Subject: Bench shaker for 50 mL tubes that heats and cools

Hello,

Our cell culture and protein customers incubate samples in 50 mL conical tubes and keep asking for one instrument that warms, chills and mixes them. We want to sell a bench thermo shaker with a metal block for four such tubes, 3,000 a year. The tubes are 29.3 mm in diameter and 115 mm long, with a 35 mm cap.

The tubes should swirl in a level circle 2 to 4 mm across. With four full tubes it must stand still at 700 rpm. The drive must also reach 1,300 rpm, for lower blocks that we will add later. It should hold any temperature from 15 °C below a 23 °C room up to 90 °C, and warm the empty block by at least 3 °C a minute. It runs overnight unattended and must pass IEC 61010-1.

Bench space is 210 mm wide and 300 mm deep. The top of the block may stand at most 185 mm above the bench, because tubes are drawn out under a shelf. One person carries it, so 6.5 kg at most. It runs from our 24 V, 180 W adapter, which has a 5.5 x 2.5 mm barrel plug.

Users wear gloves and wipe everything with 70% ethanol. A full tube spilled on top must not run into the electronics. The block comes off for washing with one hand tool and no loose parts, sometimes while hot, so the place where it is held must stay below 55 °C.

We aim for a works cost of 320 euros without the adapter, with tooling spread over three years. We have our own machine shop, presses, press brakes, welding and printers. Nearby suppliers do rubber, plastics, forgings, all the usual castings, extrusions, sintered parts, cut foam and film, plating, anodising and assembled boards.

Please send us a proposal.

Regards,
Product management, laboratory instruments

The designer's answer:

**What a tall, full block does to a small machine**

Four 50 mL tubes are heavy and stand high. With the block, its cooler and a moving platform, I reckon on 1.43 kg in orbit, centred 100 mm above the bench. On a circle of 3 mm (1.5 mm throw) at 1,300 rpm the force is 1.43 x 0.0015 x 136² = 40 N. The feet of a machine that weighs 5.7 kg with its tubes grip with about 34 N at a friction of 0.6, so without a counterweight it walks. The machine must also not rock, yet may weigh only 6.5 kg. I design the drive for 1,500 rpm to leave room above the 1,300.

**Where the cold is made**

The block must go below room temperature, so a heater alone won't do. Peltier modules heat or cool with the direction of the current, and two 12 V modules in series suit the 24 V adapter.

They could stay still, with a flexible copper link to the moving block. But a 50 mm braid of 100 mm² has 0.05 / (390 x 0.0001) = 1.3 K/W, more than twice what I allow the whole heat sink. So sink, modules, thermal plate and block all ride on the platform, and only wires flex.

The sink has 22 fins, 18.2 mm high and 80 mm long, about 0.064 m² of fin surface. A 50 mm fan at the back draws air through them by a funnel moulded into the base and roofed by the deck surround. I estimate 0.5 K/W, still to be tested.

**Making a level circle**

One crank with rubber posts would be cheaper. But 40 N acts 52 mm above the platform's bearings, a tilting moment of 2.1 N m, and soft posts would lean. I use three eccentrics of equal throw, one driven and two idle, so every well follows the same 3 mm circle. The same moment tries to lift the platform at the single front crank with 2.1 / 0.052 = 40 N, far above its share of the weight. Circlips and bonded outer rings therefore hold the bearings both ways.

The idlers stand 78 mm apart. An aluminium carrier 18 K warmer than the chassis outgrows it by 78 x 0.000022 x 18 = 0.03 mm, which the bearings should bear; that load is to be tested.

**Motor beside the crank, belt underneath**

A motor under the crank saves the belt, but its 26 mm body and a 10 mm coupling would raise the block's top from 164 to about 190 mm, over the limit. The motor stands in front instead, under the console. A 3 mm round belt runs from a 32 mm to an 80 mm pulley, so 4,000 rpm becomes 1,600. The 300 mm belt is stretched by 6% to its 319 mm path, and slots in the motor bracket trim it. A toothed belt with a tensioner would cost more and add nothing here, as the orbit needs no timing. Both pulleys overhang into a tunnel under the chassis, and the belt comes off through a hatch in the base.

**Standing still**

A half disc of steel, 40 mm in radius and 6 mm thick, gives 2/3 x 40³ x 6 x 7.85e-6 = 2.0 kg mm. Full tubes need 1.43 x 1.5 = 2.15, and a low block of 300 g about 1.5. One weight between the two thus serves both, and leaves 3 to 9 N sideways at 1,300 rpm.

The weight sits lower than the load, so a rocking moment remains: 0.7 N m at 700 rpm, and 2.5 N m if someone runs full tubes at 1,300. Feet 156 mm apart under 5.7 kg resist with 4.4 N m. An aluminium chassis of the same shape saves 1.8 kg but leaves 3.0 N m, a thin margin on soft feet. The chassis is therefore cast iron, about 3 kg, which spends the mass allowance low down where it helps.

**A light block with a cool grip**

The core is 6061 aluminium, 71 mm high, with wells of 29.8 mm, 68.5 mm deep, at 36 mm pitch, so the 35 mm caps pass each other. Its outline follows the wells. A plain 68 mm square would add 48 cm³, or 0.13 kg to heat and shake. Core and thermal plate together store about 480 J/K, so 3 °C a minute takes 24 W net.

A jacket of PBT-GF30 covers the core; ABS would soften at these temperatures. Its ends are the grip and carry 6 mm of foam inside. Two M4 screws hold the block and are trapped under webs that pass only a 3 mm key. Two dowels guide it on.

**Spills and dew**

The jacket's flange overhangs a rim round the deck opening, and sheds drips into a tray. The tray holds about 12,000 mm² x 3 mm = 36 mL. The rim stands 2 mm above the deck, so the rest of a 50 mL spill runs outward. A lip 3 mm high along the deck's rear edge and round its corners turns that rest, 50 - 36 = 14 mL, towards the closed sides. Without it the liquid could run down the rear wall, past the fan grille and the socket. Even if nothing ran off, only 14,000 / 12,000 = 1.2 mm would stand above the deck, well below the lip's top. Foam round the modules and the plate keeps room air off cold metal.

**Processes at 3,000 a year**

Housing, base, surround and jacket are injection moulded; 9,000 sets over three years carry the moulds. This asks for even walls and draft. The rear openings share one slide, and the slanted pilot holes for the panel board are drilled. Housing, base and surround are of V0 grades. The keypad is one formed polycarbonate film.

The carrier is die cast and bored, the chassis sand cast and machined, the sink extruded and sawn. Core and plate are milled; eccentrics and pulleys are turned. Motor bracket, counterweight and belt cover are flat laser-cut steel, which needs no press tool and no bend. That, the sand casting and the plain belt are where the cost aim decides. Foam parts and the jacket's warning labels are die cut.

Bought: nine 698 bearings, modules, brushless motor, fan, belt, display, key switches, rocker, socket, probes, feet and fasteners.

**Order of assembly**

Each eccentric gets its bearings, wave washer and circlips on the bench, the driven one its counterweight first. They go into the chassis, the carrier goes on, then drive pulley and motor unit. The thermal stack is clamped together and screwed to the carrier. The chassis goes into the base; feet and control board follow. The housing is fitted out separately and closed from below with four screws. Belt and cover come next, and the finished block last.

**Check against the brief**

- Four tubes, circle of 2 to 4 mm: met, 3 mm.
- Still at 700 rpm with full tubes: 0.7 against 4.4 N m on paper; to be tested on the rubber feet.
- 1,300 rpm: met for speed, 1,600 by the motor's rated speed. Whether its 20 W carry the friction of belt and nine sealed bearings has to be worked out.
- 15 °C below the room: to be tested; I estimate 19 °C.
- 90 °C, and 3 °C a minute: to be tested.
- Unattended running, IEC 61010-1: to be tested. Bimetal cut-outs in series with the modules open at 120 °C in the plate and 80 °C in the sink, whatever the software does.
- 210 x 300 mm: met by the machine itself, 190 x 269 mm over the fan screws' heads. The 31 mm left behind it are short for a straight plug, so the adapter's plug should be an angled one; whether yours is, I have still to ask you.
- Block top at 185 mm: met, 164 mm.
- 6.5 kg: met, about 5.5 kg by addition.
- 24 V, 180 W adapter and plug: met, 150 W at most.
- Gloves: met, 12 mm keys at 25 mm pitch. A gloved fingertip about 20 mm wide reaches 10 mm from a key's middle, and the next key begins at 25 - 6 = 19 mm. Ethanol: to be tested.
- Spilled tube: to be tested with a full tube. On paper tray and rim keep it out of the deck opening, and the 14 mL that overflow rise at most 1.2 mm against the 3 mm lip that guards the rear wall.
- Block off with one tool, nothing loose: met, a 3 mm key. The screws leave their threads after 7.7 mm and have 11.3 mm of room under the webs.
- Grip below 55 °C: to be tested; I estimate 45 °C with the core at 100 °C.
- 320 euros: not costed; parts, labour and tooling over 9,000 sets must be added up before release. Flat sheet parts, the sand-cast chassis, one counterweight for low and tall blocks and the plain belt serve it.

One weak spot I don't accept unmarked: the core comes within 0.7 mm of the jacket's long sides, so these and the top get nearly as hot as the core, and a hand reaching for a tube can be burnt. Three labels of yellow polycarbonate film therefore bear the hot-surface symbol, one on top between the wells and one on each long side. The symbol is cut through the film, so ethanol finds no print to take off. The labels warn but don't cool, and whether their glue outlasts heat and washing is to be tested. The hazard stays open until a risk assessment to IEC 61010-1 shows that marking is enough; if not, the jacket needs a wider gap or a guard there.

Other weak spots, also unsettled: the running gap round the block isn't liquid-tight; what enters leaves by drains in the belt cover, but may first spread over the chassis to the motor. That path must be traced, and the chassis given a dam if liquid gets there. The liquid of a full tube stands at least 15 mm above the well, so its top follows the block only by mixing. How far it lags is to be measured; if too far, the core must grow taller, for which 185 - 164 = 21 mm are free, and the rocking be worked out anew. At 1,500 rpm with full tubes the rocking moment reaches 3.3 N m and soft feet use up the margin, so the controller must hold the motor to 3,250 rpm, which is 1,300 at the platform, where 2.5 stand against 4.4 N m; that too is to be tested on the feet. This limit isn't in the model yet, which still names 1,500 rpm.

design.py (build123d, millimetres) builds the pieces and their assembly, and ends with product, the parts list, where each made piece names the folder of its shop programs. Its other words: bodies: what moves as one, the first standing still; joins: how the copies of a body hold; joints: a tree, each at 0 in the pose drawn; after: joints that move first; holds_by: the pair that keeps a setting, or hand, or load; loops: pins that close a linkage; couples: gears, screws, belts and cables; cables: drawn only; order: each copy with the way it comes from, and how far; show: about six seconds of the product at work; comes_out: pulls right out; in_place: wound, tied or threaded where it sits; carries: the load of its use; yearly: how many are made in a year; spec: the ratings, loads, sizes and flows of such a product. Part 1 of 2:

FILE: design.py
import math
from functools import cache

from build123d import *


UP = (Align.CENTER, Align.CENTER, Align.MIN)
DOWN = (Align.CENTER, Align.CENTER, Align.MAX)
FLIP = Rot(180, 0, 0)
CUT = Mode.SUBTRACT


def grid(x, y):
    return [(i * x, j * y) for i in (-1, 1) for j in (-1, 1)]


# Housing and base; their heights count from the bench
CASE = 190, 265, 25, 38  # width, length, front and rear corner radius
WALL, LEAN, DRAFT = 2.5, 4, 2
BASE_Z, SEAM_Z, DECK_Z = 10, 22, 84
BASE_R, EDGE_R, CONSOLE_R = 5, 7, 10
LIP_H, LIP_PLAY = 2.5, 0.2  # half lap at the seam
CONSOLE_Y, CONSOLE_LEAN, SLOPE = -42, 38, 32.5
PANEL = Plane(Location((0, -96.5, 79.5), (SLOPE, 0, 0)))
CONSOLE_BACK = Plane(Location((0, CONSOLE_Y, DECK_Z), (CONSOLE_LEAN - 90, 0, 0)))
REAR_Z = 50  # height of the fan in the rear wall
REAR = Plane((0, CASE[1] / 2 - (REAR_Z - SEAM_Z) * math.tan(math.radians(LEAN)), REAR_Z), (-1, 0, 0), (0, 1, math.tan(math.radians(LEAN))))
SWITCH_XY, SOCKET_XY, SWITCH_CUT, SOCKET_D, SOCKET_FLATS = (-45, 11), (-45, -12), (19.4, 13), 12, 11  # 21 x 15 rocker, M12 socket
FAN_S, FAN_T, FAN_HOLES = 50, 15, grid(20, 20)
VENT_W, VENT_PITCH = 4, 6  # air slots underneath and at the back
TOWERS, TOWER_Z = grid(82, 83), 62
FOOT_X, FOOT_Y, FOOT_SEAT = 78, 103, 2.8  # as far out as the base allows, against rocking
FEET, MOUNTS = grid(FOOT_X, FOOT_Y), grid(56, 50)  # screws through the base into the chassis: the feet's and the belt cover's
HATCH, HATCH_Y, COVER, COVER_T, DRAINS = (92, 132, 12), -4, (128, 148, 8), 2, grid(38, 54)  # the belt is changed from below
DUCT_Y, DUCT_HALF, DUCT_T, DUCT_PLAY, THROAT_Y, THROAT_END = 85.7, 53, 2.4, 0.7, 100, 118  # funnel from the fins to the fan, roofed by the deck
FLOOR_Z = BASE_Z + WALL

# Console, in the plane of its slope
OVERLAY, OVERLAY_T = (163, 63.5, 20, 6), 0.25
WINDOW_W, WINDOW_H, WINDOW_Y, WINDOW_R = 88, 18, 3.5, 1.2
PANE, PANE_T, PANE_GAP = (95, 25, 1), 1, 0.3  # clear, bonded under the overlay and free of the display
KEYS, KEY_D, KEY_RISE = [(i * 25, -20) for i in range(-2, 3)], 12, 0.6
KEY_H, KEY_GAP, KEY_TRAVEL, KEY_OPENING = 9.5, 0.15, 0.25, 17  # the gap takes up switch, boss and emboss
PANEL_DEPTH = OVERLAY_T + KEY_H + KEY_GAP - KEY_RISE
DISPLAY_W, DISPLAY_H, DISPLAY_T = 94, 24, PANEL_DEPTH - OVERLAY_T - PANE_T - PANE_GAP
BOARD_T = 1.6
PANEL_BOARD, PANEL_BOARD_Y = (124, 48), -4
PANEL_HOLES, PILOT_D = [(-56, 12), (56, 12), (-37.5, -22), (37.5, -22), (12.5, -22)], 1.8
PANEL_PLUG = (0, 6)

# Control board, and pin 1 of each of its connectors
CONTROL_BOARD, CONTROL_Y, CONTROL_Z, CONTROL_HOLES = (104, 52), -99.5, 21, grid(47, 21.5)
PLUGS = {"supply": (-12, 19), "peltier": (-39, 19), "sensor": (30, -21), "motor": (4, 20), "fan": (18, 20), "panel": (22, 10)}
SUPPLY_PITCH, POWER_PITCH, SIGNAL_PITCH, RIBBON_PITCH = 5.5, 3.96, 2.5, 2

# Deck surround
ORBIT_Y = 43
TRAY, TRAY_DEPTH, TRAY_EDGE, TRAY_PLAY = (162, 150, 22, 33), 3, 1.5, 0.3
LEDGE, TAPE_W, TAPE_T = 8, 7, 1  # closed-cell tape bonds and seals the surround all round
OPENING, OPENING_R, RIM_H = (120, 90), 8, 5  # the rim stands above the deck, so a full tray runs over outward
DAM_IN, DAM_T, DAM_H, DAM_Y = 10, 1.5, 3, 90  # lip on the deck's rear edge; it ends on the straight sides, so the overflow leaves there
LOOM_BOSSES, LOOM_BOSS_H, LOOM_D = [(79.5, 55), (79.5, -8)], 8, 5  # supply and fan wires are clipped to the housing
TRAY_Z = DECK_Z - TRAY_DEPTH - WALL
LEDGE_Z = TRAY_Z - TAPE_T - WALL

# Drive; places count from the middle of the orbit
THROW = 1.5
CRANKS = [(0, -26), (-39, 26), (39, 26)]  # their pins end under the sink's fins, FIN_GAP clear
BEARING_BORE, BEARING_D, BEARING_W, BEARING_LIP = 8, 19, 6, 16  # 698
JOURNAL_D = BEARING_BORE + 0.005  # k5, between shoulder and circlip
SEAT_D = BEARING_D + 0.04  # bonded: the rings find their places on the three cranks before the compound sets
WAVE_D, WAVE_BORE, WAVE_T, WAVE_H = 18.6, 15.3, 0.25, 1  # 1.9 high when free; it preloads each pair of bearings with 25 N
CLIP_T, CLIP_GROOVE, CLIP_SLOT, SHAFT_END = 0.8, 7.6, 0.9, 2  # DIN 471
SHOULDER_D, SHOULDER_H, COLLAR_D, SLIP, COLLAR_FLAT, TAIL_FLAT, FLAT_W = 10.5, 1, 14, 0.04, 6, 3.2, 5
CHASSIS_Z, CHASSIS_H, CHASSIS_W, CHASSIS_ENDS, ARM_W, TOE_H, NOTCH_W = 14, 23, 146, (-109, 40), 16, 14, 42
TUNNEL_W, TUNNEL_H, TUNNEL_GAP, TAP_DEPTH = 96, 8, 1, 12  # both pulleys overhang into this tunnel, so the belt comes off downward
PULLEY_D, PINION_D, BELT_D, CENTRES = 80, 32, 3, 67
PULLEY_T, HUB_H, HUB_D, PINION_HUB_D = 5, 10, 20, 16
SET_D, SET_L, SET_Z = 3, 6, 7.5
WEIGHT_R, WEIGHT_T, WEIGHT_HUB = 40, 6, 12  # 2.0 kg mm, between a low block (1.5) and this one with full tubes (2.2)
MOTOR_D, MOTOR_H, MOTOR_SHAFT, MOTOR_REACH, MOTOR_FLAT, MOTOR_SPIGOT, MOTOR_HOLES = 42, 26, 5, 24, 2, 16, grid(10, 10)
BRACKET, BRACKET_T, BRACKET_SCREW, BRACKET_SLOT = (76, 44, 3), 2, 30, (8.5, 4.5)
CHASSIS_CLIP, CARRIER_CLIP, HARNESS_D, BAND_T = (-65, -120), (-40, -51), 4, 1.2
JOURNAL = 2 * BEARING_W + WAVE_H
COLLAR_FROM = JOURNAL + SHOULDER_H
COLLAR_TO = COLLAR_FROM + WEIGHT_T
PIN_FROM = COLLAR_TO + SHOULDER_H
MOTOR_Y = CRANKS[0][1] - CENTRES
BRACKET_HOLES = [(-BRACKET_SCREW, MOTOR_Y), (BRACKET_SCREW, MOTOR_Y)]
BRACKET_Z = CHASSIS_Z + CHASSIS_H
SHAFT_Z = BRACKET_Z - JOURNAL
PULLEY_Z = CHASSIS_Z + TUNNEL_H - TUNNEL_GAP
TAIL = SHAFT_Z - PULLEY_Z + HUB_H
SHAFT_FLATS = [(COLLAR_FLAT, COLLAR_FROM + WEIGHT_T / 2), (TAIL_FLAT, HUB_H - SET_Z - TAIL)]  # for the set screws of counterweight and pulley

# Platform; places count from the middle of the block
BLOCK_Y = ORBIT_Y + THROW
CARRIER_W, CARRIER_ENDS, CARRIER_H, CARRIER_T, CARRIER_R = 140, (-56, 40), 8, 3, 14
SINK_W, SINK_L, SINK_H, SINK_BASE, SINK_LEG, SINK_FOOT, FOOT_T = 105, 80, 24.2, 5, 3, 124, 4
FINS, FIN_T, FIN_PITCH, FIN_GAP, SPINE_H = 22, 1.3, 4.35, 1, 9  # the spine takes the hot side's cut-out
SINK_HOLES = [(x, y) for x in (-57.5, 57.5) for y in (-32, 4)]
PELTIER_S, PELTIER_T, PELTIER_X = 40, 3.8, 5 * FIN_PITCH  # edge-sealed modules; the grease on their faces is left out
FOAM_T, FOAM_WINDOW, LEAD_ROOM = 6, PELTIER_S + 0.3, 9  # squeezed by 37% and drawn at its free thickness
PLATE, PLATE_T = (104, 69, 3), 10
COLLAR, COLLAR_T, COLLAR_DROP = (114, 84, 8), 10, 0.5  # foam round the plate; the jacket shuts on it, so no room air meets cold metal
CLAMP_HOLES, CLAMP_SINK, BUSH_T, DISC_T = grid(PELTIER_X, 26), 6, 1.5, 0.6  # two to a module, between the fins; 500 N each
SENSOR_X, SENSOR_D, CUTOUT_X, CUTOUT_D, PROBE_L, PROBE_SUNK = -8, 4, -31, 6, 20, 3
POWER_WIRE, SENSOR_WIRE = 1.8, 1
DOWELS, DOWEL_D, DOWEL_L, DOWEL_SEAT, DOWEL_PLAY, DOWEL_LEAD = [(-18, 0), (18, 0)], 5, 14, 6, 0.2, 11  # the block finds them from 3 aside
INSERT_D, INSERT_L, INSERT_SUNK = 6, 9.5, 0.3
CARRIER_Z = SHAFT_Z + PIN_FROM
SINK_Z = CARRIER_Z + CARRIER_H
PELTIER_Z = SINK_Z + SINK_H
PLATE_Z = PELTIER_Z + PELTIER_T
CORE_Z = PLATE_Z + PLATE_T
PROBE_Z, LEAD_Z, SPINE_Z = PLATE_Z + PLATE_T / 2, PELTIER_Z + PELTIER_T / 2, PELTIER_Z - SPINE_H / 2

# Block
WELLS, WELL_D, WELL_LEAD = grid(18, 18), 29.8, 0.5  # tube 50 hole, for 50 mL conical tubes
WELL_DEPTH, WELL_CONE = 68.5, 82
CORE_H, LOBE_R, WAIST_R = 71, 16, 11  # the core follows the wells: it is light, and stands off the jacket
BLOCK_SCREWS, ACCESS_D = [(-40.5, -24.5), (40.5, 24.5)], 7.5
LUG_W, LUG_H, ACCESS_DEPTH, TRAP_T, KEY_WAY = 11, 52, 4, 1.5, 4.5  # the heads lie 17 under the top, trapped by a web that passes the key
JACKET_BOSS, JACKET_WEB, BOSS_POCKET, SCREW_WAY = 9, 5, 8, 14
JACKET_W, JACKET_L, JACKET_R, JACKET_T, JACKET_H, JACKET_EDGE, JACKET_ROOT, JACKET_DRAFT = 110, 73, 3.5, 1.8, 80, 2, 3, 0.5
FLANGE_W, FLANGE_L, FLANGE_R, FLANGE_H = 142, 106, 15, 7.5
PAD, PAD_T = (66, 64, 2), 6  # foam inside the jacket's ends, which are the grip: 45 C with the core at 100
LABEL_R, LABEL_T, LABEL_DROP = 9.5, 0.25, 20  # the triangle fits between the wells' mouths
JACKET_Z = CORE_Z + CORE_H + JACKET_T - JACKET_H


def outline(width, length, front_r, rear_r, grow=0):
    with BuildSketch() as shape:
        Rectangle(width + 2 * grow, length + 2 * grow)
        fillet(shape.vertices().group_by(Axis.Y)[0], front_r + grow)
        fillet(shape.vertices().group_by(Axis.Y)[-1], rear_r + grow)
    return shape.sketch


@cache
def housing_body(inset=0):
    with BuildPart() as walls:
        extrude(Pos(0, 0, SEAM_Z) * outline(*CASE, -inset), 100, taper=LEAN)
    with BuildPart() as console:
        add(walls.part)
        split(bisect_by=CONSOLE_BACK.offset(-inset), keep=Keep.BOTTOM)
        sides = console.faces().filter_by(CONSOLE_BACK)[0].edges().group_by(Axis.Z)[1]
        fillet(sides, CONSOLE_R - inset)
        split(bisect_by=PANEL.offset(-inset), keep=Keep.BOTTOM)
        fillet(console.faces().filter_by(PANEL)[0].edges(), EDGE_R - inset)
    with BuildPart() as body:
        add(walls.part)
        split(bisect_by=Plane.XY.offset(DECK_Z - inset), keep=Keep.BOTTOM)
        fillet(body.edges().group_by(Axis.Z)[-1], EDGE_R - inset)
        split(bisect_by=Plane.XZ.offset(2 * CONSOLE_R - CONSOLE_Y), keep=Keep.BOTTOM)
        add(console.part)
    return body.part


def console_openings():
    with BuildSketch() as openings:
        with Locations((0, WINDOW_Y)):
            RectangleRounded(DISPLAY_W + 2, DISPLAY_H + 2, 1)
        with Locations(*KEYS):
            Circle(KEY_OPENING / 2)
    return openings.sketch


@cache
def housing_moulding():
    with BuildPart() as housing:
        add(housing_body())
        add(housing_body(WALL), mode=CUT)
        extrude(Pos(0, 0, SEAM_Z) * outline(*CASE, -WALL / 2), LIP_H + LIP_PLAY, taper=1, mode=CUT)
        with BuildPart():  # bosses for the base's screws
            for x, y in TOWERS:
                height = DECK_Z - TOWER_Z + (6 if y < CONSOLE_Y else -2)
                with Locations((x, y, TOWER_Z)):
                    Cone(3.7, 4, height, align=UP)
                    Cone(1.45, 1.2, height, align=UP, mode=CUT)
            split(bisect_by=PANEL.offset(-1.5), keep=Keep.BOTTOM)
        ledge = Pos(0, ORBIT_Y, LEDGE_Z)  # recess and ledge for the deck surround
        extrude(ledge * outline(*TRAY, WALL), DECK_Z - LEDGE_Z - 1.5, taper=-DRAFT)
        extrude(ledge * Pos(0, 0, WALL) * outline(*TRAY, TRAY_PLAY), DECK_Z - LEDGE_Z, taper=-1, mode=CUT)
        deck = housing.faces().filter_by(Plane.XY).sort_by(Axis.Z)[-1]
        fillet(deck.inner_wires()[0].edges(), TRAY_EDGE)
        extrude(ledge * outline(*TRAY, -LEDGE), WALL, mode=CUT)
        with BuildPart():  # lip that keeps the tray's overflow off the rear wall
            extrude(Pos(0, 0, DECK_Z - 1) * outline(*CASE, -DAM_IN), DAM_H + 1, taper=1)
            extrude(Pos(0, 0, DECK_Z - 1) * outline(*CASE, -DAM_IN - DAM_T), DAM_H + 1, taper=-1, mode=CUT)
            split(bisect_by=Plane.XZ.offset(-DAM_Y), keep=Keep.BOTTOM)
        with Locations(Pos(0, 0, LEDGE_Z)), Locations(*LOOM_BOSSES):
            Cone(2.9, 3.1, LOOM_BOSS_H, align=DOWN)
            Cone(1.2, 1.1, LOOM_BOSS_H, align=DOWN, mode=CUT)
        with BuildPart():  # upright bosses for the panel board
            for hole in PANEL_HOLES:
                with BuildSketch(Plane(PANEL.from_local_coords((*hole, -PANEL_DEPTH)) + Vector(0, -2, -5))):
                    SlotOverall(10, 4.3, rotation=90)
                extrude(amount=20, taper=-0.5)
            split(bisect_by=PANEL.offset(-PANEL_DEPTH))
            split(bisect_by=PANEL.offset(-1.5), keep=Keep.BOTTOM)
        extrude(PANEL.offset(-OVERLAY_T) * outline(*OVERLAY, 0.1), OVERLAY_T, taper=-SLOPE - DRAFT, mode=CUT)
        extrude(PANEL * console_openings(), -WALL, mode=CUT)
        with BuildSketch(REAR.offset(-WALL / 2)):  # fan grille, switch and socket
            for i in range(-3, 4):
                with Locations((i * VENT_PITCH, 0)):
                    SlotOverall(round(2 * math.sqrt(23**2 - (i * VENT_PITCH) ** 2)), VENT_W, rotation=90)
            with Locations(*FAN_HOLES):
                Circle(2.6)
            with Locations(SWITCH_XY):
                Rectangle(*SWITCH_CUT)
            with Locations(SOCKET_XY):
                Circle(SOCKET_D / 2 + 0.15)
                with GridLocations(0, SOCKET_FLATS + 2.3, 1, 2):
                    Rectangle(SOCKET_D, 2, mode=CUT)
        extrude(amount=WALL, dir=(0, 1, 0), both=True, mode=CUT)
    return housing.part


def make_housing():
    with BuildPart() as housing:
        add(housing_moulding())
        with Locations(PANEL), Locations(*PANEL_HOLES):
            Hole(PILOT_D / 2, PANEL_DEPTH)
    return housing.part


@cache
def base_body(inset=0):
    with BuildPart() as body:
        extrude(Pos(0, 0, SEAM_Z) * outline(*CASE, -inset), BASE_Z + inset - SEAM_Z, taper=1)
        fillet(body.edges().group_by(Axis.Z)[0], BASE_R - inset)
    return body.part


@cache
def make_base():
    with BuildPart() as base:
        add(base_body())
        add(base_body(WALL), mode=CUT)
        with BuildSketch(Plane.XY.offset(SEAM_Z)):
            add(outline(*CASE, -WALL / 2 - LIP_PLAY))
            add(outline(*CASE, -WALL), mode=CUT)
        extrude(amount=LIP_H)
        with Locations(Pos(0, 0, FLOOR_Z)):
            with Locations(*TOWERS):
                Cone(7, 6.1, TOWER_Z - FLOOR_Z, align=UP)
            with Locations(*FEET, *MOUNTS):
                Cylinder(5.5, CHASSIS_Z - FLOOR_Z, align=UP)
            with Locations((0, CONTROL_Y)), Locations(*CONTROL_HOLES):
                Cone(3.3, 3, CONTROL_Z - FLOOR_Z, align=UP)
        throat = FAN_S / 2 + 0.5
        with BuildPart():  # the funnel's cheeks rise to the deck surround, and step down under its ledge
            with BuildSketch(Plane.XY.offset(FLOOR_Z)):
                inside = [(DUCT_HALF, DUCT_Y), (DUCT_HALF, DUCT_Y + 7), (throat, THROAT_Y), (throat, THROAT_END)]
                Polygon(*[(x + DUCT_T, y + bend) for (x, y), bend in zip(inside, (0, 1.7, 1.7, 0))], *inside[::-1], align=None)
                mirror(about=Plane.YZ)
            extrude(amount=TRAY_Z - DUCT_PLAY - FLOOR_Z, taper=0.5)
            with BuildSketch(Plane((0, ORBIT_Y + TRAY[1] / 2, LEDGE_Z - DUCT_PLAY))):
                Rectangle(2 * DUCT_HALF, 2 * (LEDGE + DUCT_PLAY))
            extrude(amount=2 * WALL, taper=-DRAFT, mode=CUT)
        for y, half, top in ((DUCT_Y + DUCT_T / 2, DUCT_HALF, SINK_Z), (THROAT_END - DUCT_T, throat, REAR_Z - FAN_S / 2 - 2)):  # sills, up to the fins and to the fan
            with BuildSketch(Plane((0, y, FLOOR_Z))):
                Rectangle(2 * half + DUCT_T, DUCT_T)
            extrude(amount=top - FLOOR_Z, taper=0.5)
        with Locations(Pos(0, 0, BASE_Z)):
            with Locations(*TOWERS):
                Cone(4.8, 3.9, TOWER_Z - WALL - BASE_Z, align=UP, mode=CUT)
                Cylinder(2, TOWER_Z, align=UP, mode=CUT)
            with Locations(*FEET, *MOUNTS):
                Cylinder(2.25, CHASSIS_Z, align=UP, mode=CUT)
        with Locations((0, CONTROL_Y, CONTROL_Z)), Locations(*CONTROL_HOLES):
            Cone(1.1, 1.2, 9, align=DOWN, mode=CUT)
        with BuildSketch(Plane((0, CONTROL_Y, BASE_Z))):
            with GridLocations(VENT_PITCH, 26, 14, 2):
                SlotOverall(22, VENT_W, rotation=90)
            with Locations((0, HATCH_Y - CONTROL_Y)):
                RectangleRounded(*HATCH)
        extrude(amount=WALL, mode=CUT)
    return base.part


def make_belt_cover():
    with BuildPart() as cover:
        with BuildSketch():
            RectangleRounded(*COVER)
            with Locations(*MOUNTS, *DRAINS):
                Circle(2.25, mode=CUT)
        extrude(amount=COVER_T)
    return cover.part


def make_deck_surround():
    with BuildPart() as surround:
        extrude(outline(*TRAY), WALL)
        with BuildSketch(Plane.XY.offset(WALL)):  # rim that keeps spills out of the opening
            RectangleRounded(OPENING[0] + 4, OPENING[1] + 4, OPENING_R + 2)
        extrude(amount=RIM_H, taper=1)
        fillet(surround.edges(Select.LAST).group_by(Axis.Z)[0], 1)
        with BuildSketch():
            RectangleRounded(*OPENING, OPENING_R)
        extrude(amount=WALL + RIM_H, taper=1, mode=CUT)
    return surround.part


def make_surround_tape():
    with BuildPart() as tape:
        with BuildSketch():
            add(outline(*TRAY))
            add(outline(*TRAY, -TAPE_W), mode=CUT)
        extrude(amount=TAPE_T)
    return tape.part


def flat_piece(size, thickness):
    with BuildPart() as piece:
        with BuildSketch():
            RectangleRounded(*size)
        extrude(amount=thickness)
    return piece.part


def make_window_pane():
    return flat_piece(PANE, PANE_T)


def make_grip_pad():
    return flat_piece(PAD, PAD_T)


def make_warning_label():
    with BuildPart() as label:
        with BuildSketch() as film:
            Polygon(*[Vector(0, LABEL_R).rotate(Axis.Z, 120 * i) for i in range(3)], align=None)
            fillet(film.vertices(), 1.5)
            with Locations((0, -3)):  # hot surface: three waves over a bar
                Rectangle(8, 0.8, mode=CUT)
            for x in (-2, 0, 2):
                wave = [(x + 0.4 + 0.4 * math.sin(math.radians(a)), a / 80 - 1.8) for a in range(0, 361, 30)]
                Polygon(*wave, *[(u - 0.8, v) for u, v in wave[::-1]], align=None, mode=CUT)
        extrude(amount=LABEL_T)
    return label.part


def make_overlay():
    with BuildPart() as overlay:
        with BuildSketch():
            add(outline(*OVERLAY))
            with Locations((0, WINDOW_Y)):
                RectangleRounded(WINDOW_W, WINDOW_H, WINDOW_R, mode=CUT)
        extrude(amount=OVERLAY_T)
        with Locations(*KEYS):  # embossed keys
            with Locations(Pos(0, 0, OVERLAY_T)):
                Cone(KEY_D / 2 + KEY_RISE, KEY_D / 2, KEY_RISE, align=UP)
            Cone(KEY_D / 2 + KEY_RISE, KEY_D / 2, KEY_RISE, align=UP, mode=CUT)
    return overlay.part


@cache
def jacket_body(inset=0):
    with BuildPart() as body:
        with BuildSketch():
            RectangleRounded(FLANGE_W - 2 * inset, FLANGE_L - 2 * inset, FLANGE_R - inset)
        extrude(amount=FLANGE_H - inset, taper=DRAFT)
        with BuildSketch(Plane.XY.offset(JACKET_H - inset)):
            RectangleRounded(JACKET_W - 2 * inset, JACKET_L - 2 * inset, JACKET_R - inset)
        extrude(amount=FLANGE_H - JACKET_H, taper=-JACKET_DRAFT)
        shoulder = body.faces().filter_by(Plane.XY).sort_by(Axis.Z)[1]
        fillet(shoulder.inner_wires()[0].edges(), JACKET_ROOT + inset)
        shoulder, top = body.faces().filter_by(Plane.XY).sort_by(Axis.Z)[1:]
        fillet([*shoulder.outer_wire().edges(), *top.edges()], max(JACKET_EDGE - inset, 0.5))
    return body.part


def make_block_jacket():
    tube, trap = CORE_H - LUG_H - 0.3, ACCESS_DEPTH + TRAP_T - JACKET_T
    with BuildPart() as jacket:
        add(jacket_body())
        add(jacket_body(JACKET_T), mode=CUT)
        with Locations(Pos(0, 0, JACKET_H - JACKET_T)):
            with Locations(*WELLS):
                Cylinder(WELL_D / 2 + WELL_LEAD, JACKET_T, align=UP, mode=CUT)
            Cone(3.4, 3.6, JACKET_BOSS, align=DOWN)
            Cone(1.45, 1.35, JACKET_BOSS, align=DOWN, mode=CUT)
            with Locations(*BLOCK_SCREWS):  # tubes round the block screws' heads
                Cone(LUG_W / 2 - 0.2, LUG_W / 2, tube, align=DOWN)
                with Locations(Pos(0, 0, -trap)):
                    Cone(ACCESS_D / 2 + 0.25, ACCESS_D / 2 + 0.05, tube - trap, align=DOWN, mode=CUT)
        with Locations(Pos(0, 0, JACKET_H)), Locations(*BLOCK_SCREWS):
            Cone(ACCESS_D / 2 - 0.1, ACCESS_D / 2, ACCESS_DEPTH, align=DOWN, mode=CUT)
            Cylinder(KEY_WAY / 2, ACCESS_DEPTH + TRAP_T, align=DOWN, mode=CUT)
    return jacket.part


def core_section(lugs=True):
    half = WELLS[-1][0]
    waist = half + math.sqrt((LOBE_R + WAIST_R) ** 2 - half**2)
    with BuildSketch() as section:
        Polygon(*[point for i in range(4) for point in (Vector(waist, 0).rotate(Axis.Z, 90 * i), Vector(half, half).rotate(Axis.Z, 90 * i))], align=None)
        with PolarLocations(waist, 4):
            Circle(WAIST_R, mode=CUT)
        with Locations(*WELLS):
            Circle(LOBE_R)
        if lugs:
            for well, screw in zip(WELLS[::3], BLOCK_SCREWS):
                SlotCenterPoint((Vector(well) + screw) / 2, screw, LUG_W)
                fillet(section.vertices().filter_by(lambda v: LUG_W / 2 + 1 < v.distance_to(screw) < LUG_W), WAIST_R)
    return section.sketch


def make_block_core():
    cone = WELL_D / 2 / math.tan(math.radians(WELL_CONE / 2))
    with BuildPart() as core:
        extrude(core_section(), LUG_H)
        extrude(core_section(lugs=False), CORE_H)
        with Locations(Pos(0, 0, CORE_H)):
            with Locations(*WELLS):  # tube 50 hole
                CounterSinkHole(WELL_D / 2, WELL_D / 2 + WELL_LEAD, WELL_DEPTH - cone, WELL_CONE)
                with Locations(Pos(0, 0, -WELL_DEPTH)):
                    Cone(0, WELL_D / 2, cone, align=UP, mode=CUT)
            with Locations(*BLOCK_SCREWS):
                Hole(2.25)
            CounterBoreHole(2.25, BOSS_POCKET / 2, JACKET_BOSS)
        Cylinder(SCREW_WAY / 2, CORE_H - JACKET_BOSS - JACKET_WEB, align=UP, mode=CUT)
        with Locations(*[Pos(x, y) * FLIP for x, y in DOWELS]):
            CounterSinkHole((DOWEL_D + DOWEL_PLAY) / 2, DOWEL_LEAD / 2, DOWEL_L - DOWEL_SEAT + 1, 60)
    return core.part


def make_thermal_plate():
    with BuildPart() as plate:
        add(flat_piece(PLATE, PLATE_T))
        with Locations(Pos(0, 0, PLATE_T)):
            with Locations(*BLOCK_SCREWS):
                Hole(INSERT_D / 2)
            with Locations(*CLAMP_HOLES):
                CounterBoreHole(2.25, 3.75, CLAMP_SINK)
            with Locations(*DOWELS):
                CounterBoreHole(DOWEL_D / 2 - 0.1, DOWEL_D / 2, DOWEL_SEAT, DOWEL_SEAT + 1)
        for x, d in ((SENSOR_X, SENSOR_D), (CUTOUT_X, CUTOUT_D)):
            with Locations(Plane.XZ.offset(PLATE[1] / 2)), Locations((x, PLATE_T / 2)):
                Hole(d / 2 + 0.1, PROBE_L + PROBE_SUNK)
    return plate.part


def make_foam_seal():
    with BuildPart() as seal:
        with BuildSketch():
            RectangleRounded(*PLATE)
            with Locations((0, -LEAD_ROOM / 2)):  # both modules, and room in front for their leads
                RectangleRounded(2 * PELTIER_X + FOAM_WINDOW, FOAM_WINDOW + LEAD_ROOM, 0.5, mode=CUT)
            with Locations((CUTOUT_X, -PLATE[1] / 2)):  # two leads leave here, bedded in sealant
                Rectangle(2 * POWER_WIRE, 2 * LEAD_ROOM, mode=CUT)
            with Locations(*CLAMP_HOLES):
                Circle(1.6, mode=CUT)
        extrude(amount=FOAM_T)
    return seal.part


def make_plate_collar():
    with BuildPart() as collar:
        with BuildSketch():
            RectangleRounded(*COLLAR)
            RectangleRounded(*PLATE, mode=CUT)
            with Locations((SENSOR_X, -PLATE[1] / 2), (CUTOUT_X, -PLATE[1] / 2)):  # the probes' leads run down in these
                Rectangle(2 * POWER_WIRE, 2 * POWER_WIRE, mode=CUT)
        extrude(amount=COLLAR_T)
    return collar.part


def sink_section(stock=0):
    with BuildSketch() as section:
        standing = (Align.CENTER, Align.MIN)
        Rectangle(SINK_W, SINK_H + stock, align=standing)
        Rectangle(SINK_FOOT, FOOT_T, align=standing)
        Rectangle(SINK_W - 2 * SINK_LEG, SINK_H - SINK_BASE, align=standing, mode=CUT)
        with Locations((0, FIN_GAP)), GridLocations(FIN_PITCH, 0, FINS, 1):
            Rectangle(FIN_T, SINK_H - SINK_BASE - FIN_GAP, align=standing)
        with Locations((0, SINK_H - SPINE_H)):
            Rectangle(3 * FIN_PITCH, SPINE_H, align=standing)
        fillet([v for v in section.vertices() if v.Y < SINK_H], 0.5)
    return section.sketch


def make_heat_sink():
    with BuildPart() as sink:
        extrude(Plane.XZ * sink_section(), SINK_L / 2, both=True)
        with Locations(Pos(0, 0, SINK_H)), Locations(*CLAMP_HOLES):
            Hole(1.5, SINK_BASE + 1)
        with Locations(*SINK_HOLES):
            Hole(2.25)
        with Locations(Plane.XZ.offset(SINK_L / 2)), Locations((0, SINK_H - SPINE_H / 2)):
            Hole(CUTOUT_D / 2 + 0.1, PROBE_L)
    return sink.part


@cache
def carrier_casting():
    front, back = CARRIER_ENDS
    with BuildPart() as casting:
        with BuildSketch(Plane((0, (front + back) / 2, 0))):
            RectangleRounded(CARRIER_W, back - front, CARRIER_R)
        extrude(amount=CARRIER_H, taper=DRAFT)
        with BuildSketch():
            with Locations((0, (front + back) / 2)):
                RectangleRounded(CARRIER_W - 2 * CARRIER_T, back - front - 2 * CARRIER_T, CARRIER_R - CARRIER_T)
            with Locations(*CRANKS):
                Circle(BEARING_D / 2 + 3.5, mode=CUT)
            with Locations(*[(math.copysign(abs(x) + 10, x), y) for x, y in SINK_HOLES]):
                SlotCenterToCenter(20, 8, mode=CUT)
            with Locations((CARRIER_CLIP[0], CARRIER_CLIP[1] - 10)):
                SlotCenterToCenter(20, 8, rotation=90, mode=CUT)
            with Locations(CRANKS[0]):  # ribs
                Rectangle(2 * CARRIER_W, CARRIER_T, mode=CUT)
                Rectangle(CARRIER_T, 2 * CARRIER_W, mode=CUT)
            offset(amount=-2)
            offset(amount=2)
        extrude(amount=CARRIER_H - CARRIER_T, taper=4.5, mode=CUT)
        fillet(casting.edges().group_by(Axis.Z)[-2], 1)
    return casting.part


def make_carrier():
    with BuildPart() as carrier:
        add(carrier_casting())
        with Locations(*CRANKS):
            Cylinder(SEAT_D / 2, BEARING_W, align=UP, mode=CUT)
            Hole(BEARING_LIP / 2)
        with Locations(*SINK_HOLES, CARRIER_CLIP):
            Hole(2)
    return carrier.part


def chassis_plan(toes):
    front, back = CHASSIS_ENDS
    arm = (CHASSIS_W - ARM_W) / 2
    with BuildSketch() as plan:
        with Locations((0, (front + back) / 2)):
            Rectangle(CHASSIS_W, back - front)
        with Locations((0, -ORBIT_Y)):  # arms and toes, out to the feet
            with GridLocations(2 * arm, 0, 2, 1):
                SlotCenterToCenter(2 * FOOT_Y, ARM_W, rotation=90)
            if toes:
                with GridLocations(arm + FOOT_X, 2 * FOOT_Y, 2, 2):
                    SlotCenterToCenter(FOOT_X - arm, ARM_W)
        with Locations((0, MOTOR_Y - NOTCH_W / 2)):
            SlotCenterToCenter(NOTCH_W, NOTCH_W, rotation=90, mode=CUT)
        for amount in (4, -7, 3):  # rounds the inside corners, then the outside ones
            offset(amount=amount)
    return Pos(0, 0, TOE_H) * plan.sketch


def chassis_casting(stock=0):
    with BuildPart() as casting:
        extrude(chassis_plan(toes=True), -TOE_H - stock, taper=1.5)
        extrude(chassis_plan(toes=False), CHASSIS_H - TOE_H + stock, taper=1.5)
    return casting.part


def make_chassis():
    with BuildPart() as chassis:
        add(chassis_casting())
        Box(TUNNEL_W, 2 * CASE[1], TUNNEL_H, align=UP, mode=CUT)
        with Locations(Pos(0, 0, CHASSIS_H)):
            with Locations(*CRANKS):
                CounterBoreHole(BEARING_LIP / 2, SEAT_D / 2, JOURNAL)
            with Locations(*BRACKET_HOLES, CHASSIS_CLIP):
                CounterBoreHole(1.65, 2, TAP_DEPTH - 2, TAP_DEPTH)
        with Locations(Pos(0, -ORBIT_Y) * FLIP):
            with Locations(*MOUNTS):
                CounterBoreHole(1.65, 2, TAP_DEPTH, TAP_DEPTH + 2)
            with Locations(*FEET):
                Hole(2)
    return chassis.part


def crank(tail=0):
    with BuildPart() as shaft:
        if tail:
            Cylinder((BEARING_BORE - SLIP) / 2, tail, align=DOWN)
        with Locations(Pos(0, 0, -SHAFT_END)):
            Cylinder(JOURNAL_D / 2, SHAFT_END + JOURNAL, align=UP)
        with Locations(Pos(0, 0, JOURNAL)):
            Cylinder(SHOULDER_D / 2, SHOULDER_H, align=UP)
        with Locations(Pos(0, 0, COLLAR_FROM)):
            Cylinder((COLLAR_D - SLIP) / 2, COLLAR_TO - COLLAR_FROM, align=UP)
        with Locations((0, THROW, COLLAR_TO)):
            Cylinder(SHOULDER_D / 2, SHOULDER_H, align=UP)
            Cylinder(JOURNAL_D / 2, PIN_FROM + BEARING_W + SHAFT_END - COLLAR_TO, align=UP)
        ends = shaft.edges().filter_by(GeomType.CIRCLE).group_by(Axis.Z)
        chamfer(ends[0] + ends[-1], 0.3)
        with BuildSketch(Plane.XY.offset(-CLIP_SLOT), Plane((0, THROW, PIN_FROM + BEARING_W))):  # grooves for DIN 471
            Circle(BEARING_BORE)
            Circle(CLIP_GROOVE / 2, mode=CUT)
        extrude(amount=CLIP_SLOT, mode=CUT)
    return shaft.part


def make_eccentric():
    return crank()


def make_drive_eccentric():
    with BuildPart() as shaft:
        add(crank(TAIL))
        for flat, z in SHAFT_FLATS:
            with Locations((0, flat + 2, z)):
                Box(COLLAR_D, 4, FLAT_W, mode=CUT)
    return shaft.part


def pulley(pitch_d, hub_d, bore):
    with BuildPart() as wheel:
        with BuildSketch(Plane.XZ):
            Rectangle(pitch_d / 2, PULLEY_T, align=Align.MIN)
            Rectangle(hub_d / 2, HUB_H, align=Align.MIN)
            with Locations((pitch_d / 2 + 0.05 * BELT_D, PULLEY_T / 2)):
                Circle(0.55 * BELT_D, mode=CUT)
        revolve()
        Hole(bore / 2)
        with Locations(Plane.XZ), Locations((0, SET_Z)):
            Cylinder(SET_D / 2, hub_d, align=DOWN, mode=CUT)
    return wheel.part


def make_drive_pulley():
    return pulley(PULLEY_D, HUB_D, BEARING_BORE)


def make_motor_pulley():
    return pulley(PINION_D, PINION_HUB_D, MOTOR_SHAFT)


def make_counterweight():
    with BuildPart() as weight:
        with BuildSketch() as plan:
            Circle(WEIGHT_R)
            split(bisect_by=Plane.XZ)
            Circle(WEIGHT_HUB)
            fillet(plan.vertices().filter_by_position(Axis.Y, -0.1, 0.1), 3)
            Circle(COLLAR_D / 2, mode=CUT)
        extrude(amount=WEIGHT_T)
        with Locations(Plane.XZ), Locations((0, WEIGHT_T / 2)):
            Cylinder(SET_D / 2, WEIGHT_HUB, align=DOWN, mode=CUT)
    return weight.part


def make_motor_bracket():
    with BuildPart() as bracket:
        with BuildSketch():
            RectangleRounded(*BRACKET)
            Circle(MOTOR_SPIGOT / 2 + 0.15, mode=CUT)
            with Locations(*MOTOR_HOLES):
                Circle(1.7, mode=CUT)
            with GridLocations(2 * BRACKET_SCREW, 0, 2, 1):
                SlotOverall(*BRACKET_SLOT, rotation=90, mode=CUT)
        extrude(amount=BRACKET_T)
    return bracket.part


def circuit_board(size, holes, d, y=0):
    with BuildPart() as board:
        with BuildSketch():
            with Locations((0, y)):
                Rectangle(*size)
            with Locations(*holes):
                Circle(d / 2, mode=CUT)
        extrude(amount=BOARD_T)
    return board.part


def make_control_board():
    return circuit_board(CONTROL_BOARD, CONTROL_HOLES, 3.2)


def make_panel_board():
    return circuit_board(PANEL_BOARD, PANEL_HOLES, 2.7, PANEL_BOARD_Y)


# Bought parts
def make_ring(bore, outside, height):
    with BuildPart() as ring:
        Cylinder(outside / 2, height, align=UP)
        Hole(bore / 2)
    return ring.part


def make_block(length, width, height):
    with BuildPart() as block:
        Box(length, width, height, align=UP)
    return block.part


def make_cap_screw(d, length):
    with BuildPart() as screw:
        Cylinder(0.75 * d + 0.5, d, align=UP)
        Cylinder(d / 2, length, align=DOWN)
        with BuildSketch(Plane.XY.offset(d)):
            RegularPolygon(d / 4 + 0.5, 6, major_radius=False)
        extrude(amount=-0.55 * d, mode=CUT)
    return screw.part


def make_pan_screw(d, length, head, high):
    with BuildPart() as screw:
        Cylinder(head / 2, high, align=UP)
        fillet(screw.edges().group_by(Axis.Z)[-1], high / 2)
        Cylinder(d / 2, length, align=DOWN)
        with Locations(Pos(0, 0, high)), PolarLocations(0, 2, angular_range=180):
            Box(head / 2, 0.8, high / 2, align=DOWN, mode=CUT)
    return screw.part


def make_dowel():
    with BuildPart() as dowel:
        Cylinder(DOWEL_D / 2, DOWEL_L, align=UP)
        chamfer(dowel.edges().filter_by(GeomType.CIRCLE), 0.5)
    return dowel.part


def make_insert():
    with BuildPart() as insert:
        Cylinder(INSERT_D / 2, INSERT_L, align=DOWN)
        Hole(2, INSERT_L - 1)
    return insert.part


def make_wave_washer():
    rise, turns = (WAVE_H - WAVE_T) / 2, [math.radians(a) for a in range(0, 360, 10)]
    edges = [Edge.make_spline([(d / 2 * math.cos(a), d / 2 * math.sin(a), rise + rise * math.cos(3 * a)) for a in turns], periodic=True) for d in (WAVE_BORE, WAVE_D)]
    with BuildPart() as washer:
        extrude(Face.make_surface_from_curves(*edges), WAVE_T, dir=(0, 0, 1))
    return washer.part


def make_set_screw(d, length):
    with BuildPart() as screw:
        Cylinder(d / 2, length, align=DOWN)
        with BuildSketch():
            RegularPolygon(d / 4, 6, major_radius=False)
        extrude(amount=-2, mode=CUT)
    return screw.part


def make_circlip():
    with BuildPart() as clip:
        with BuildSketch():
            Circle(CLIP_GROOVE / 2 + 1.3)
            with Locations((0, -4.5)):
                RectangleRounded(6.6, 4, 1)
                Rectangle(1.8, 6, mode=CUT)
            with Locations((-2.1, -5.3), (2.1, -5.3)):
                Circle(0.6, mode=CUT)
            Circle(CLIP_GROOVE / 2, mode=CUT)
        extrude(amount=CLIP_T)
    return clip.part


def make_belt():
    large, small = PULLEY_D / 2, PINION_D / 2
    lean = math.degrees(math.asin((large - small) / CENTRES))
    with BuildPart() as belt:
        with BuildLine() as path:
            rear = CenterArc((0, 0), large, -lean, 180 + 2 * lean)
            front = CenterArc((0, -CENTRES), small, 180 + lean, 180 - 2 * lean)
            Line(rear @ 1, front @ 0)
            Line(front @ 1, rear @ 0)
        with BuildSketch(Plane(rear @ 0, z_dir=rear % 0)):
            Circle(BELT_D / 2)
        sweep(path=path.wire())
    return belt.part


def make_motor():
    with BuildPart() as motor:
        Cylinder(MOTOR_D / 2, MOTOR_H, align=UP)
        fillet(motor.edges().group_by(Axis.Z)[-1], 2)
        Cylinder(MOTOR_SPIGOT / 2, 1.5, align=DOWN)
        Hole(MOTOR_SHAFT / 2 + 0.05, 20)
        with Locations(*MOTOR_HOLES):
            Cylinder(1.5, 6, align=UP, mode=CUT)
    return motor.part


def make_motor_shaft():
    with BuildPart() as shaft:
        with Locations((0, 0, 20)):
            Cylinder(MOTOR_SHAFT / 2 - 0.005, 20 + MOTOR_REACH, align=DOWN)
        with Locations((0, MOTOR_FLAT + 1, -MOTOR_REACH)):
            Box(MOTOR_SHAFT, 2, 15, align=UP, mode=CUT)
    return shaft.part


def make_fan_frame():
    with BuildPart() as frame:
        with BuildSketch():
            RectangleRounded(FAN_S, FAN_S, 4)
            Circle(FAN_S / 2 - 1.2, mode=CUT)
            with Locations(*FAN_HOLES):
                Circle(2.15, mode=CUT)
        extrude(amount=-FAN_T)
        Cylinder(12, 2, align=DOWN)
        with PolarLocations(0, 2, angular_range=180):
            Box(FAN_S - 1, 3, 2, align=DOWN)
    return frame.part


def make_fan_rotor():
    with BuildPart() as rotor:
        with Locations((0, 0, -8.4)):
            Cylinder(12, 12)
            with PolarLocations(16.5, 7):
                Box(11, 13, 0.8, rotation=(45, 0, 0))
    return rotor.part


def make_rocker_housing():
    with BuildPart() as housing:
        Box(21, 15, 2, align=UP)
        Box(18.9, 12.7, 12.5, align=DOWN)
        with BuildSketch(Plane.XZ):  # snap wedges
            Polygon((9.4, -WALL), (9.4, -8), (10.15, -WALL - 0.1), align=None)
            mirror(about=Plane.YZ)
        extrude(amount=3, both=True)
        Box(16.9, 11.3, 9.2, mode=CUT)
        with Locations((0, 0, 1)):
            Cylinder(0.65, 12.2, rotation=(90, 0, 0), mode=CUT)
        with Locations((0, 0, -12.5), (-7, 0, -12.5)):
            Box(0.8, 4.8, 7.5, align=DOWN)
    return housing.part


def make_rocker():
    with BuildPart() as rocker:
        with BuildSketch(Plane.XZ):
            Circle(8.3)
            Polygon((0, 1.3), (-8.3, 2.8), (-8.3, -2), (8.3, -2), (8.3, 2.8), align=None, mode=Mode.INTERSECT)
        extrude(amount=5.5, both=True)
        Cylinder(0.6, 12.1, rotation=(90, 0, 0))
    return rocker.part


def make_socket():
    with BuildPart() as socket:
        Cylinder(SOCKET_D / 2, 14, align=DOWN)
        Box(SOCKET_D, SOCKET_FLATS, 28, mode=Mode.INTERSECT)
        Cylinder(6.9, 2, align=UP)
        with BuildSketch(Plane.XY.offset(2)):  # takes a 5.5 x 2.5 barrel plug
            Circle(3.15)
            Circle(1.225, mode=CUT)
        extrude(amount=-10, mode=CUT)
        with Locations((0, 0, -14), (0, -4, -14)):
            Box(2.2, 0.4, 4.5, align=DOWN)
    return socket.part


def make_socket_nut():
    with BuildPart() as nut:
        with BuildSketch():
            RegularPolygon(7, 6, major_radius=False)
            Circle(SOCKET_D / 2, mode=CUT)
        extrude(amount=-4.3)
    return nut.part


def make_key_switch():
    with BuildPart() as body:
        Box(6, 6, 3.5, align=UP)
        with Locations((0, 0, 2.2)):
            Cylinder(1.8, 2, align=UP, mode=CUT)
        with Locations(*grid(3.7, 2.25)):
            Box(1.6, 0.7, 0.3, align=UP)
    return body.part


def make_key_button():
    with BuildPart() as button:
        Cylinder(1.75, KEY_H - 2.7, align=DOWN)
    return button.part


def make_display_segments():
    with BuildPart() as segments:
        with BuildSketch():
            point, colon = (-0.45,), (-0.2, 0.2)
            for x, y, tall, count, dots in ((-36, 3.5, 7, 3, point), (-36, -4.8, 5, 3, point), (-3, -4.3, 5.5, 4, colon), (23, 3.5, 7, 4, ()), (23, -4.8, 5, 4, ())):
                for height in dots:
                    with Locations((x + 1.5 * 0.78 * tall, y + height * tall)):
                        Rectangle(0.1 * tall, 0.1 * tall)
                for i in range(count):
                    with Locations((x + i * 0.78 * tall, y)):
                        with GridLocations(0, 0.45 * tall, 1, 3):
                            Rectangle(0.33 * tall, 0.1 * tall)
                        with GridLocations(0.48 * tall, 0.48 * tall, 2, 2):
                            Rectangle(0.1 * tall, 0.42 * tall)
        extrude(amount=0.05)
    return segments.part


def make_probe(d):
    with BuildPart() as probe:
        Cylinder(d / 2, PROBE_L, align=DOWN)
    return probe.part


def make_bush():
    with BuildPart() as bush:
        Cylinder(3.5, BUSH_T, align=UP)
        Cylinder(2.2, 3.5, align=DOWN)
        Hole(1.55)
    return bush.part


def clip_loop(d):
    """The middle of a P-clip's loop, from its screw."""
    return -8 - d / 2, BAND_T + d / 2


def make_cable_clip(d):
    x, z = clip_loop(d)
    with BuildPart() as clip:
        with BuildSketch(Plane.XZ):
            with Locations((5, 0)):
                Rectangle(5 - x, 2 * BAND_T, align=(Align.MAX, Align.MIN))
            with Locations((x, z)):
                Circle(z)
                Circle(d / 2, mode=CUT)
        extrude(amount=5, both=True)
        Hole(2.2)
    return clip.part


def make_foot():
    with BuildPart() as foot:
        Cone(8.5, 10, BASE_Z, align=UP)
        fillet(foot.edges().group_by(Axis.Z)[0], 1)
        with Locations(FLIP):
            CounterBoreHole(2.15, 4.5, BASE_Z - FOOT_SEAT)
    return foot.part

# Places
ORBIT, BLOCK = Pos(0, ORBIT_Y), Pos(0, BLOCK_Y)
PANEL_AT = PANEL.offset(-PANEL_DEPTH).location
SWITCH_AT, SOCKET_AT = REAR.location * Pos(*SWITCH_XY), REAR.location * Pos(*SOCKET_XY)
FAN_AT = REAR.offset(-WALL).location
MOTOR_AT = ORBIT * Pos(0, MOTOR_Y, BRACKET_Z + BRACKET_T)
PULLEY_AT, PINION_AT = ORBIT * Pos(*CRANKS[0], PULLEY_Z) * Rot(0, 180, 0), ORBIT * Pos(0, MOTOR_Y, PULLEY_Z - PULLEY_T)
SHAFTS = [ORBIT * Pos(x, y, SHAFT_Z) for x, y in CRANKS]
BEARINGS = [shaft * Pos(0, y, z) for shaft in SHAFTS for y, z in ((0, 0), (0, BEARING_W + WAVE_H), (THROW, PIN_FROM))]
CLIPS = [ORBIT * Pos(*CHASSIS_CLIP, BRACKET_Z) * Rot(0, 0, 180), BLOCK * Pos(*CARRIER_CLIP, SINK_Z) * Rot(0, 0, 180)]
LOOM_CLIPS = [Pos(x, y, LEDGE_Z - LOOM_BOSS_H) * FLIP for x, y in LOOM_BOSSES]
PAD_AT = Pos(JACKET_W / 2 - JACKET_T, 0, CORE_Z + CORE_H) * Rot(0, -90 - JACKET_DRAFT, 0) * Pos(-PAD[0] / 2 - 1, 0)
LABELS = [Pos(0, 0, JACKET_Z + JACKET_H), *[Rot(0, 0, turn) * Pos(0, JACKET_L / 2, JACKET_Z + JACKET_H) * Rot(JACKET_DRAFT - 90, 0, 0) * Rot(0, 0, 180) * Pos(0, -LABEL_DROP)
                                            for turn in (0, 180)]]  # on top, at the back and in front
OUTWARD, FORWARD = Rot(-90, 0, 0), Rot(90, 0, 0)

if __name__ == "__main__":
    inner_ring, outer_ring = make_ring(BEARING_BORE, 11.5, BEARING_W), make_ring(11.6, BEARING_D, BEARING_W)
    eccentric, circlip, wave_washer, set_screw = make_eccentric(), make_circlip(), make_wave_washer(), make_set_screw(SET_D, SET_L)
    small_screw, large_screw, short_m4 = make_pan_screw(2.9, 9.5, 5.5, 2.4), make_pan_screw(3.5, 13, 6.6, 2.9), make_cap_screw(4, 10)
    key_switch, key_button, foot, bush = make_key_switch(), make_key_button(), make_foot(), make_bush()
    assembly = Compound(children=[
        Location() * make_base(),  # Base-1
        Location() * make_housing(),  # Housing-1
        *[Pos(x, y, TOWER_Z - WALL) * FLIP * large_screw for x, y in TOWERS],  # Case screw
        *[Pos(x, y) * foot for x, y in FEET],  # Foot
        *[Pos(x, y, BASE_Z - FOOT_SEAT) * FLIP * make_cap_screw(4, 16) for x, y in FEET],  # Foot screw
        Pos(0, 0, BASE_Z - COVER_T) * make_belt_cover(),  # Belt cover-1
        *[Pos(x, y, BASE_Z - COVER_T) * FLIP * make_pan_screw(4, 12, 8, 3.1) for x, y in MOUNTS],  # Chassis screw
        ORBIT * Pos(0, 0, TRAY_Z) * make_deck_surround(),  # Deck surround-1
        ORBIT * Pos(0, 0, TRAY_Z - TAPE_T) * make_surround_tape(),  # Surround tape-1
        *[place * make_cable_clip(LOOM_D) for place in LOOM_CLIPS],  # Loom clip
        *[place * Pos(0, 0, 2 * BAND_T) * small_screw for place in LOOM_CLIPS],  # Loom screw
        PANEL.offset(-OVERLAY_T).location * make_overlay(),  # Overlay-1
        PANEL.location * Pos(0, WINDOW_Y, -OVERLAY_T - PANE_T) * make_window_pane(),  # Window pane-1
        PANEL_AT * Pos(0, 0, -BOARD_T) * make_panel_board(),  # Panel board-1
        *[PANEL_AT * Pos(x, y, -BOARD_T) * FLIP * make_pan_screw(2.2, 9.5, 4.2, 1.8) for x, y in PANEL_HOLES],  # Panel screw
        PANEL_AT * Pos(0, WINDOW_Y) * make_block(DISPLAY_W, DISPLAY_H, DISPLAY_T),  # Display-1
        PANEL_AT * Pos(0, WINDOW_Y, DISPLAY_T) * make_display_segments(),  # Display segments-1
        *[PANEL_AT * Pos(x, y) * key_switch for x, y in KEYS],  # Key switch
        *[PANEL_AT * Pos(x, y, KEY_H) * key_button for x, y in KEYS],  # Key button
        Pos(0, CONTROL_Y, CONTROL_Z) * make_control_board(),  # Control board-1
        *[Pos(x, CONTROL_Y + y, CONTROL_Z + BOARD_T) * small_screw for x, y in CONTROL_HOLES],  # Board screw
        FAN_AT * make_fan_frame(),  # Fan frame-1
        FAN_AT * make_fan_rotor(),  # Fan rotor-1
        *[REAR.location * Pos(x, y) * make_pan_screw(4.8, 13, 9.1, 4) for x, y in FAN_HOLES],  # Fan screw
        SWITCH_AT * make_rocker_housing(),  # Power switch-1
        SWITCH_AT * Pos(0, 0, 1) * Rot(0, -10, 0) * make_rocker(),  # Rocker-1
        SOCKET_AT * make_socket(),  # DC socket-1
        SOCKET_AT * Pos(0, 0, -WALL) * make_socket_nut(),  # Socket nut-1
        ORBIT * Pos(0, 0, CHASSIS_Z) * make_chassis(),  # Chassis-1
        *[place * inner_ring for place in BEARINGS],  # Inner ring
        *[place * outer_ring for place in BEARINGS],  # Outer ring
        *[place * Pos(0, 0, BEARING_W) * wave_washer for place in SHAFTS],  # Wave washer
        SHAFTS[0] * make_drive_eccentric(),  # Drive eccentric-1
        *[place * eccentric for place in SHAFTS[1:]],  # Eccentric
        *[place * Pos(0, y, z) * circlip for place in SHAFTS for y, z in ((0, -CLIP_T), (THROW, PIN_FROM + BEARING_W))],  # Circlip
        PULLEY_AT * make_drive_pulley(),  # Drive pulley-1
        PULLEY_AT * Pos(0, TAIL_FLAT + SET_L, SET_Z) * OUTWARD * set_screw,  # Drive set screw-1
        SHAFTS[0] * Pos(0, 0, COLLAR_FROM) * make_counterweight(),  # Counterweight-1
        SHAFTS[0] * Pos(0, COLLAR_FLAT + SET_L, COLLAR_FROM + WEIGHT_T / 2) * OUTWARD * set_screw,  # Weight screw-1
        PULLEY_AT * Pos(0, 0, PULLEY_T / 2) * make_belt(),  # Belt-1
        ORBIT * Pos(0, MOTOR_Y, BRACKET_Z) * make_motor_bracket(),  # Motor bracket-1
        *[ORBIT * Pos(x, y, BRACKET_Z + BRACKET_T) * short_m4 for x, y in BRACKET_HOLES],  # Bracket screw
        MOTOR_AT * make_motor(),  # Motor-1
        MOTOR_AT * make_motor_shaft(),  # Motor shaft-1
        *[MOTOR_AT * Pos(x, y, -BRACKET_T) * FLIP * make_pan_screw(3, 6, 5.6, 2.4) for x, y in MOTOR_HOLES],  # Motor screw
        PINION_AT * make_motor_pulley(),  # Motor pulley-1
        PINION_AT * Pos(0, MOTOR_FLAT + SET_L, SET_Z) * OUTWARD * set_screw,  # Motor set screw-1
        BLOCK * Pos(0, 0, CARRIER_Z) * make_carrier(),  # Carrier-1
        BLOCK * Pos(0, 0, SINK_Z) * make_heat_sink(),  # Heat sink-1
        *[BLOCK * Pos(x, y, SINK_Z + FOOT_T) * make_cap_screw(4, 12) for x, y in SINK_HOLES],  # Sink screw
        *[BLOCK * Pos(x, 0, PELTIER_Z) * make_block(PELTIER_S, PELTIER_S, PELTIER_T) for x in (-PELTIER_X, PELTIER_X)],  # Peltier module
        BLOCK * Pos(0, 0, PELTIER_Z + (PELTIER_T - FOAM_T) / 2) * make_foam_seal(),  # Foam seal-1
        BLOCK * Pos(0, 0, PLATE_Z) * make_thermal_plate(),  # Thermal plate-1
        BLOCK * Pos(0, 0, CORE_Z - COLLAR_DROP - COLLAR_T) * make_plate_collar(),  # Plate collar-1
        *[BLOCK * Pos(x, y, CORE_Z - DOWEL_SEAT) * make_dowel() for x, y in DOWELS],  # Dowel
        *[BLOCK * Pos(x, y, CORE_Z - INSERT_SUNK) * make_insert() for x, y in BLOCK_SCREWS],  # Thread insert
        BLOCK * Pos(SENSOR_X, PROBE_SUNK - PLATE[1] / 2, PROBE_Z) * FORWARD * make_probe(SENSOR_D),  # Temperature sensor-1
        BLOCK * Pos(CUTOUT_X, PROBE_SUNK - PLATE[1] / 2, PROBE_Z) * FORWARD * make_probe(CUTOUT_D),  # Thermal cut-out-1
        BLOCK * Pos(0, -SINK_L / 2, SPINE_Z) * FORWARD * make_probe(CUTOUT_D),  # Sink cut-out-1
        *[BLOCK * Pos(x, y, CORE_Z - CLAMP_SINK) * bush for x, y in CLAMP_HOLES],  # Insulating bush
        *[BLOCK * Pos(x, y, CORE_Z - CLAMP_SINK + BUSH_T) * make_ring(3.2, 7, DISC_T) for x, y in CLAMP_HOLES],  # Spring washer
        *[BLOCK * Pos(x, y, CORE_Z - CLAMP_SINK + BUSH_T + DISC_T) * make_cap_screw(3, 16) for x, y in CLAMP_HOLES],  # Clamp screw
        *[place * make_cable_clip(HARNESS_D) for place in CLIPS],  # Cable clip
        *[place * Pos(0, 0, 2 * BAND_T) * short_m4 for place in CLIPS],  # Clip screw
        BLOCK * Pos(0, 0, CORE_Z) * make_block_core(),  # Block core-1
        BLOCK * Pos(0, 0, JACKET_Z) * make_block_jacket(),  # Block jacket-1
        *[BLOCK * Rot(0, 0, turn) * PAD_AT * make_grip_pad() for turn in (0, 180)],  # Grip pad
        *[BLOCK * place * make_warning_label() for place in LABELS],  # Warning label
        BLOCK * Pos(0, 0, CORE_Z + CORE_H - JACKET_BOSS - JACKET_WEB) * FLIP * large_screw,  # Jacket screw-1
        *[BLOCK * Pos(x, y, CORE_Z + LUG_H) * make_cap_screw(4, 60) for x, y in BLOCK_SCREWS],  # Block screw
    ])


def copies(name, numbers):
    return [f"{name}-{n}" for n in (range(1, numbers + 1) if isinstance(numbers, int) else numbers)]


def at(place, *point):
    return [round(v, 2) for v in (place * Pos(*point)).position] if point else at(place, 0, 0, 0)


def made(name, material, finish):
    return {name: {"folder": name.lower().replace(" ", "_"), "material": material, "finish": finish}}


def unit(name, material, finish, grams, **more):
    return {"bought": name, "material": material, "finish": finish, "grams": grams, **more}


def thread(d, pitch, start, end, male=False):
    return {"male": male, "d": d, "pitch": pitch, "from": start, "to": end}


def put(names, way, travel):
    return {"put": [names] if isinstance(names, str) else names, "from": way, "travel": travel}


def first(*names):
    return {"put": list(names)}


def bearing(n, way):
    return put([f"Inner ring-{n}", f"Outer ring-{n}"], way, 30)
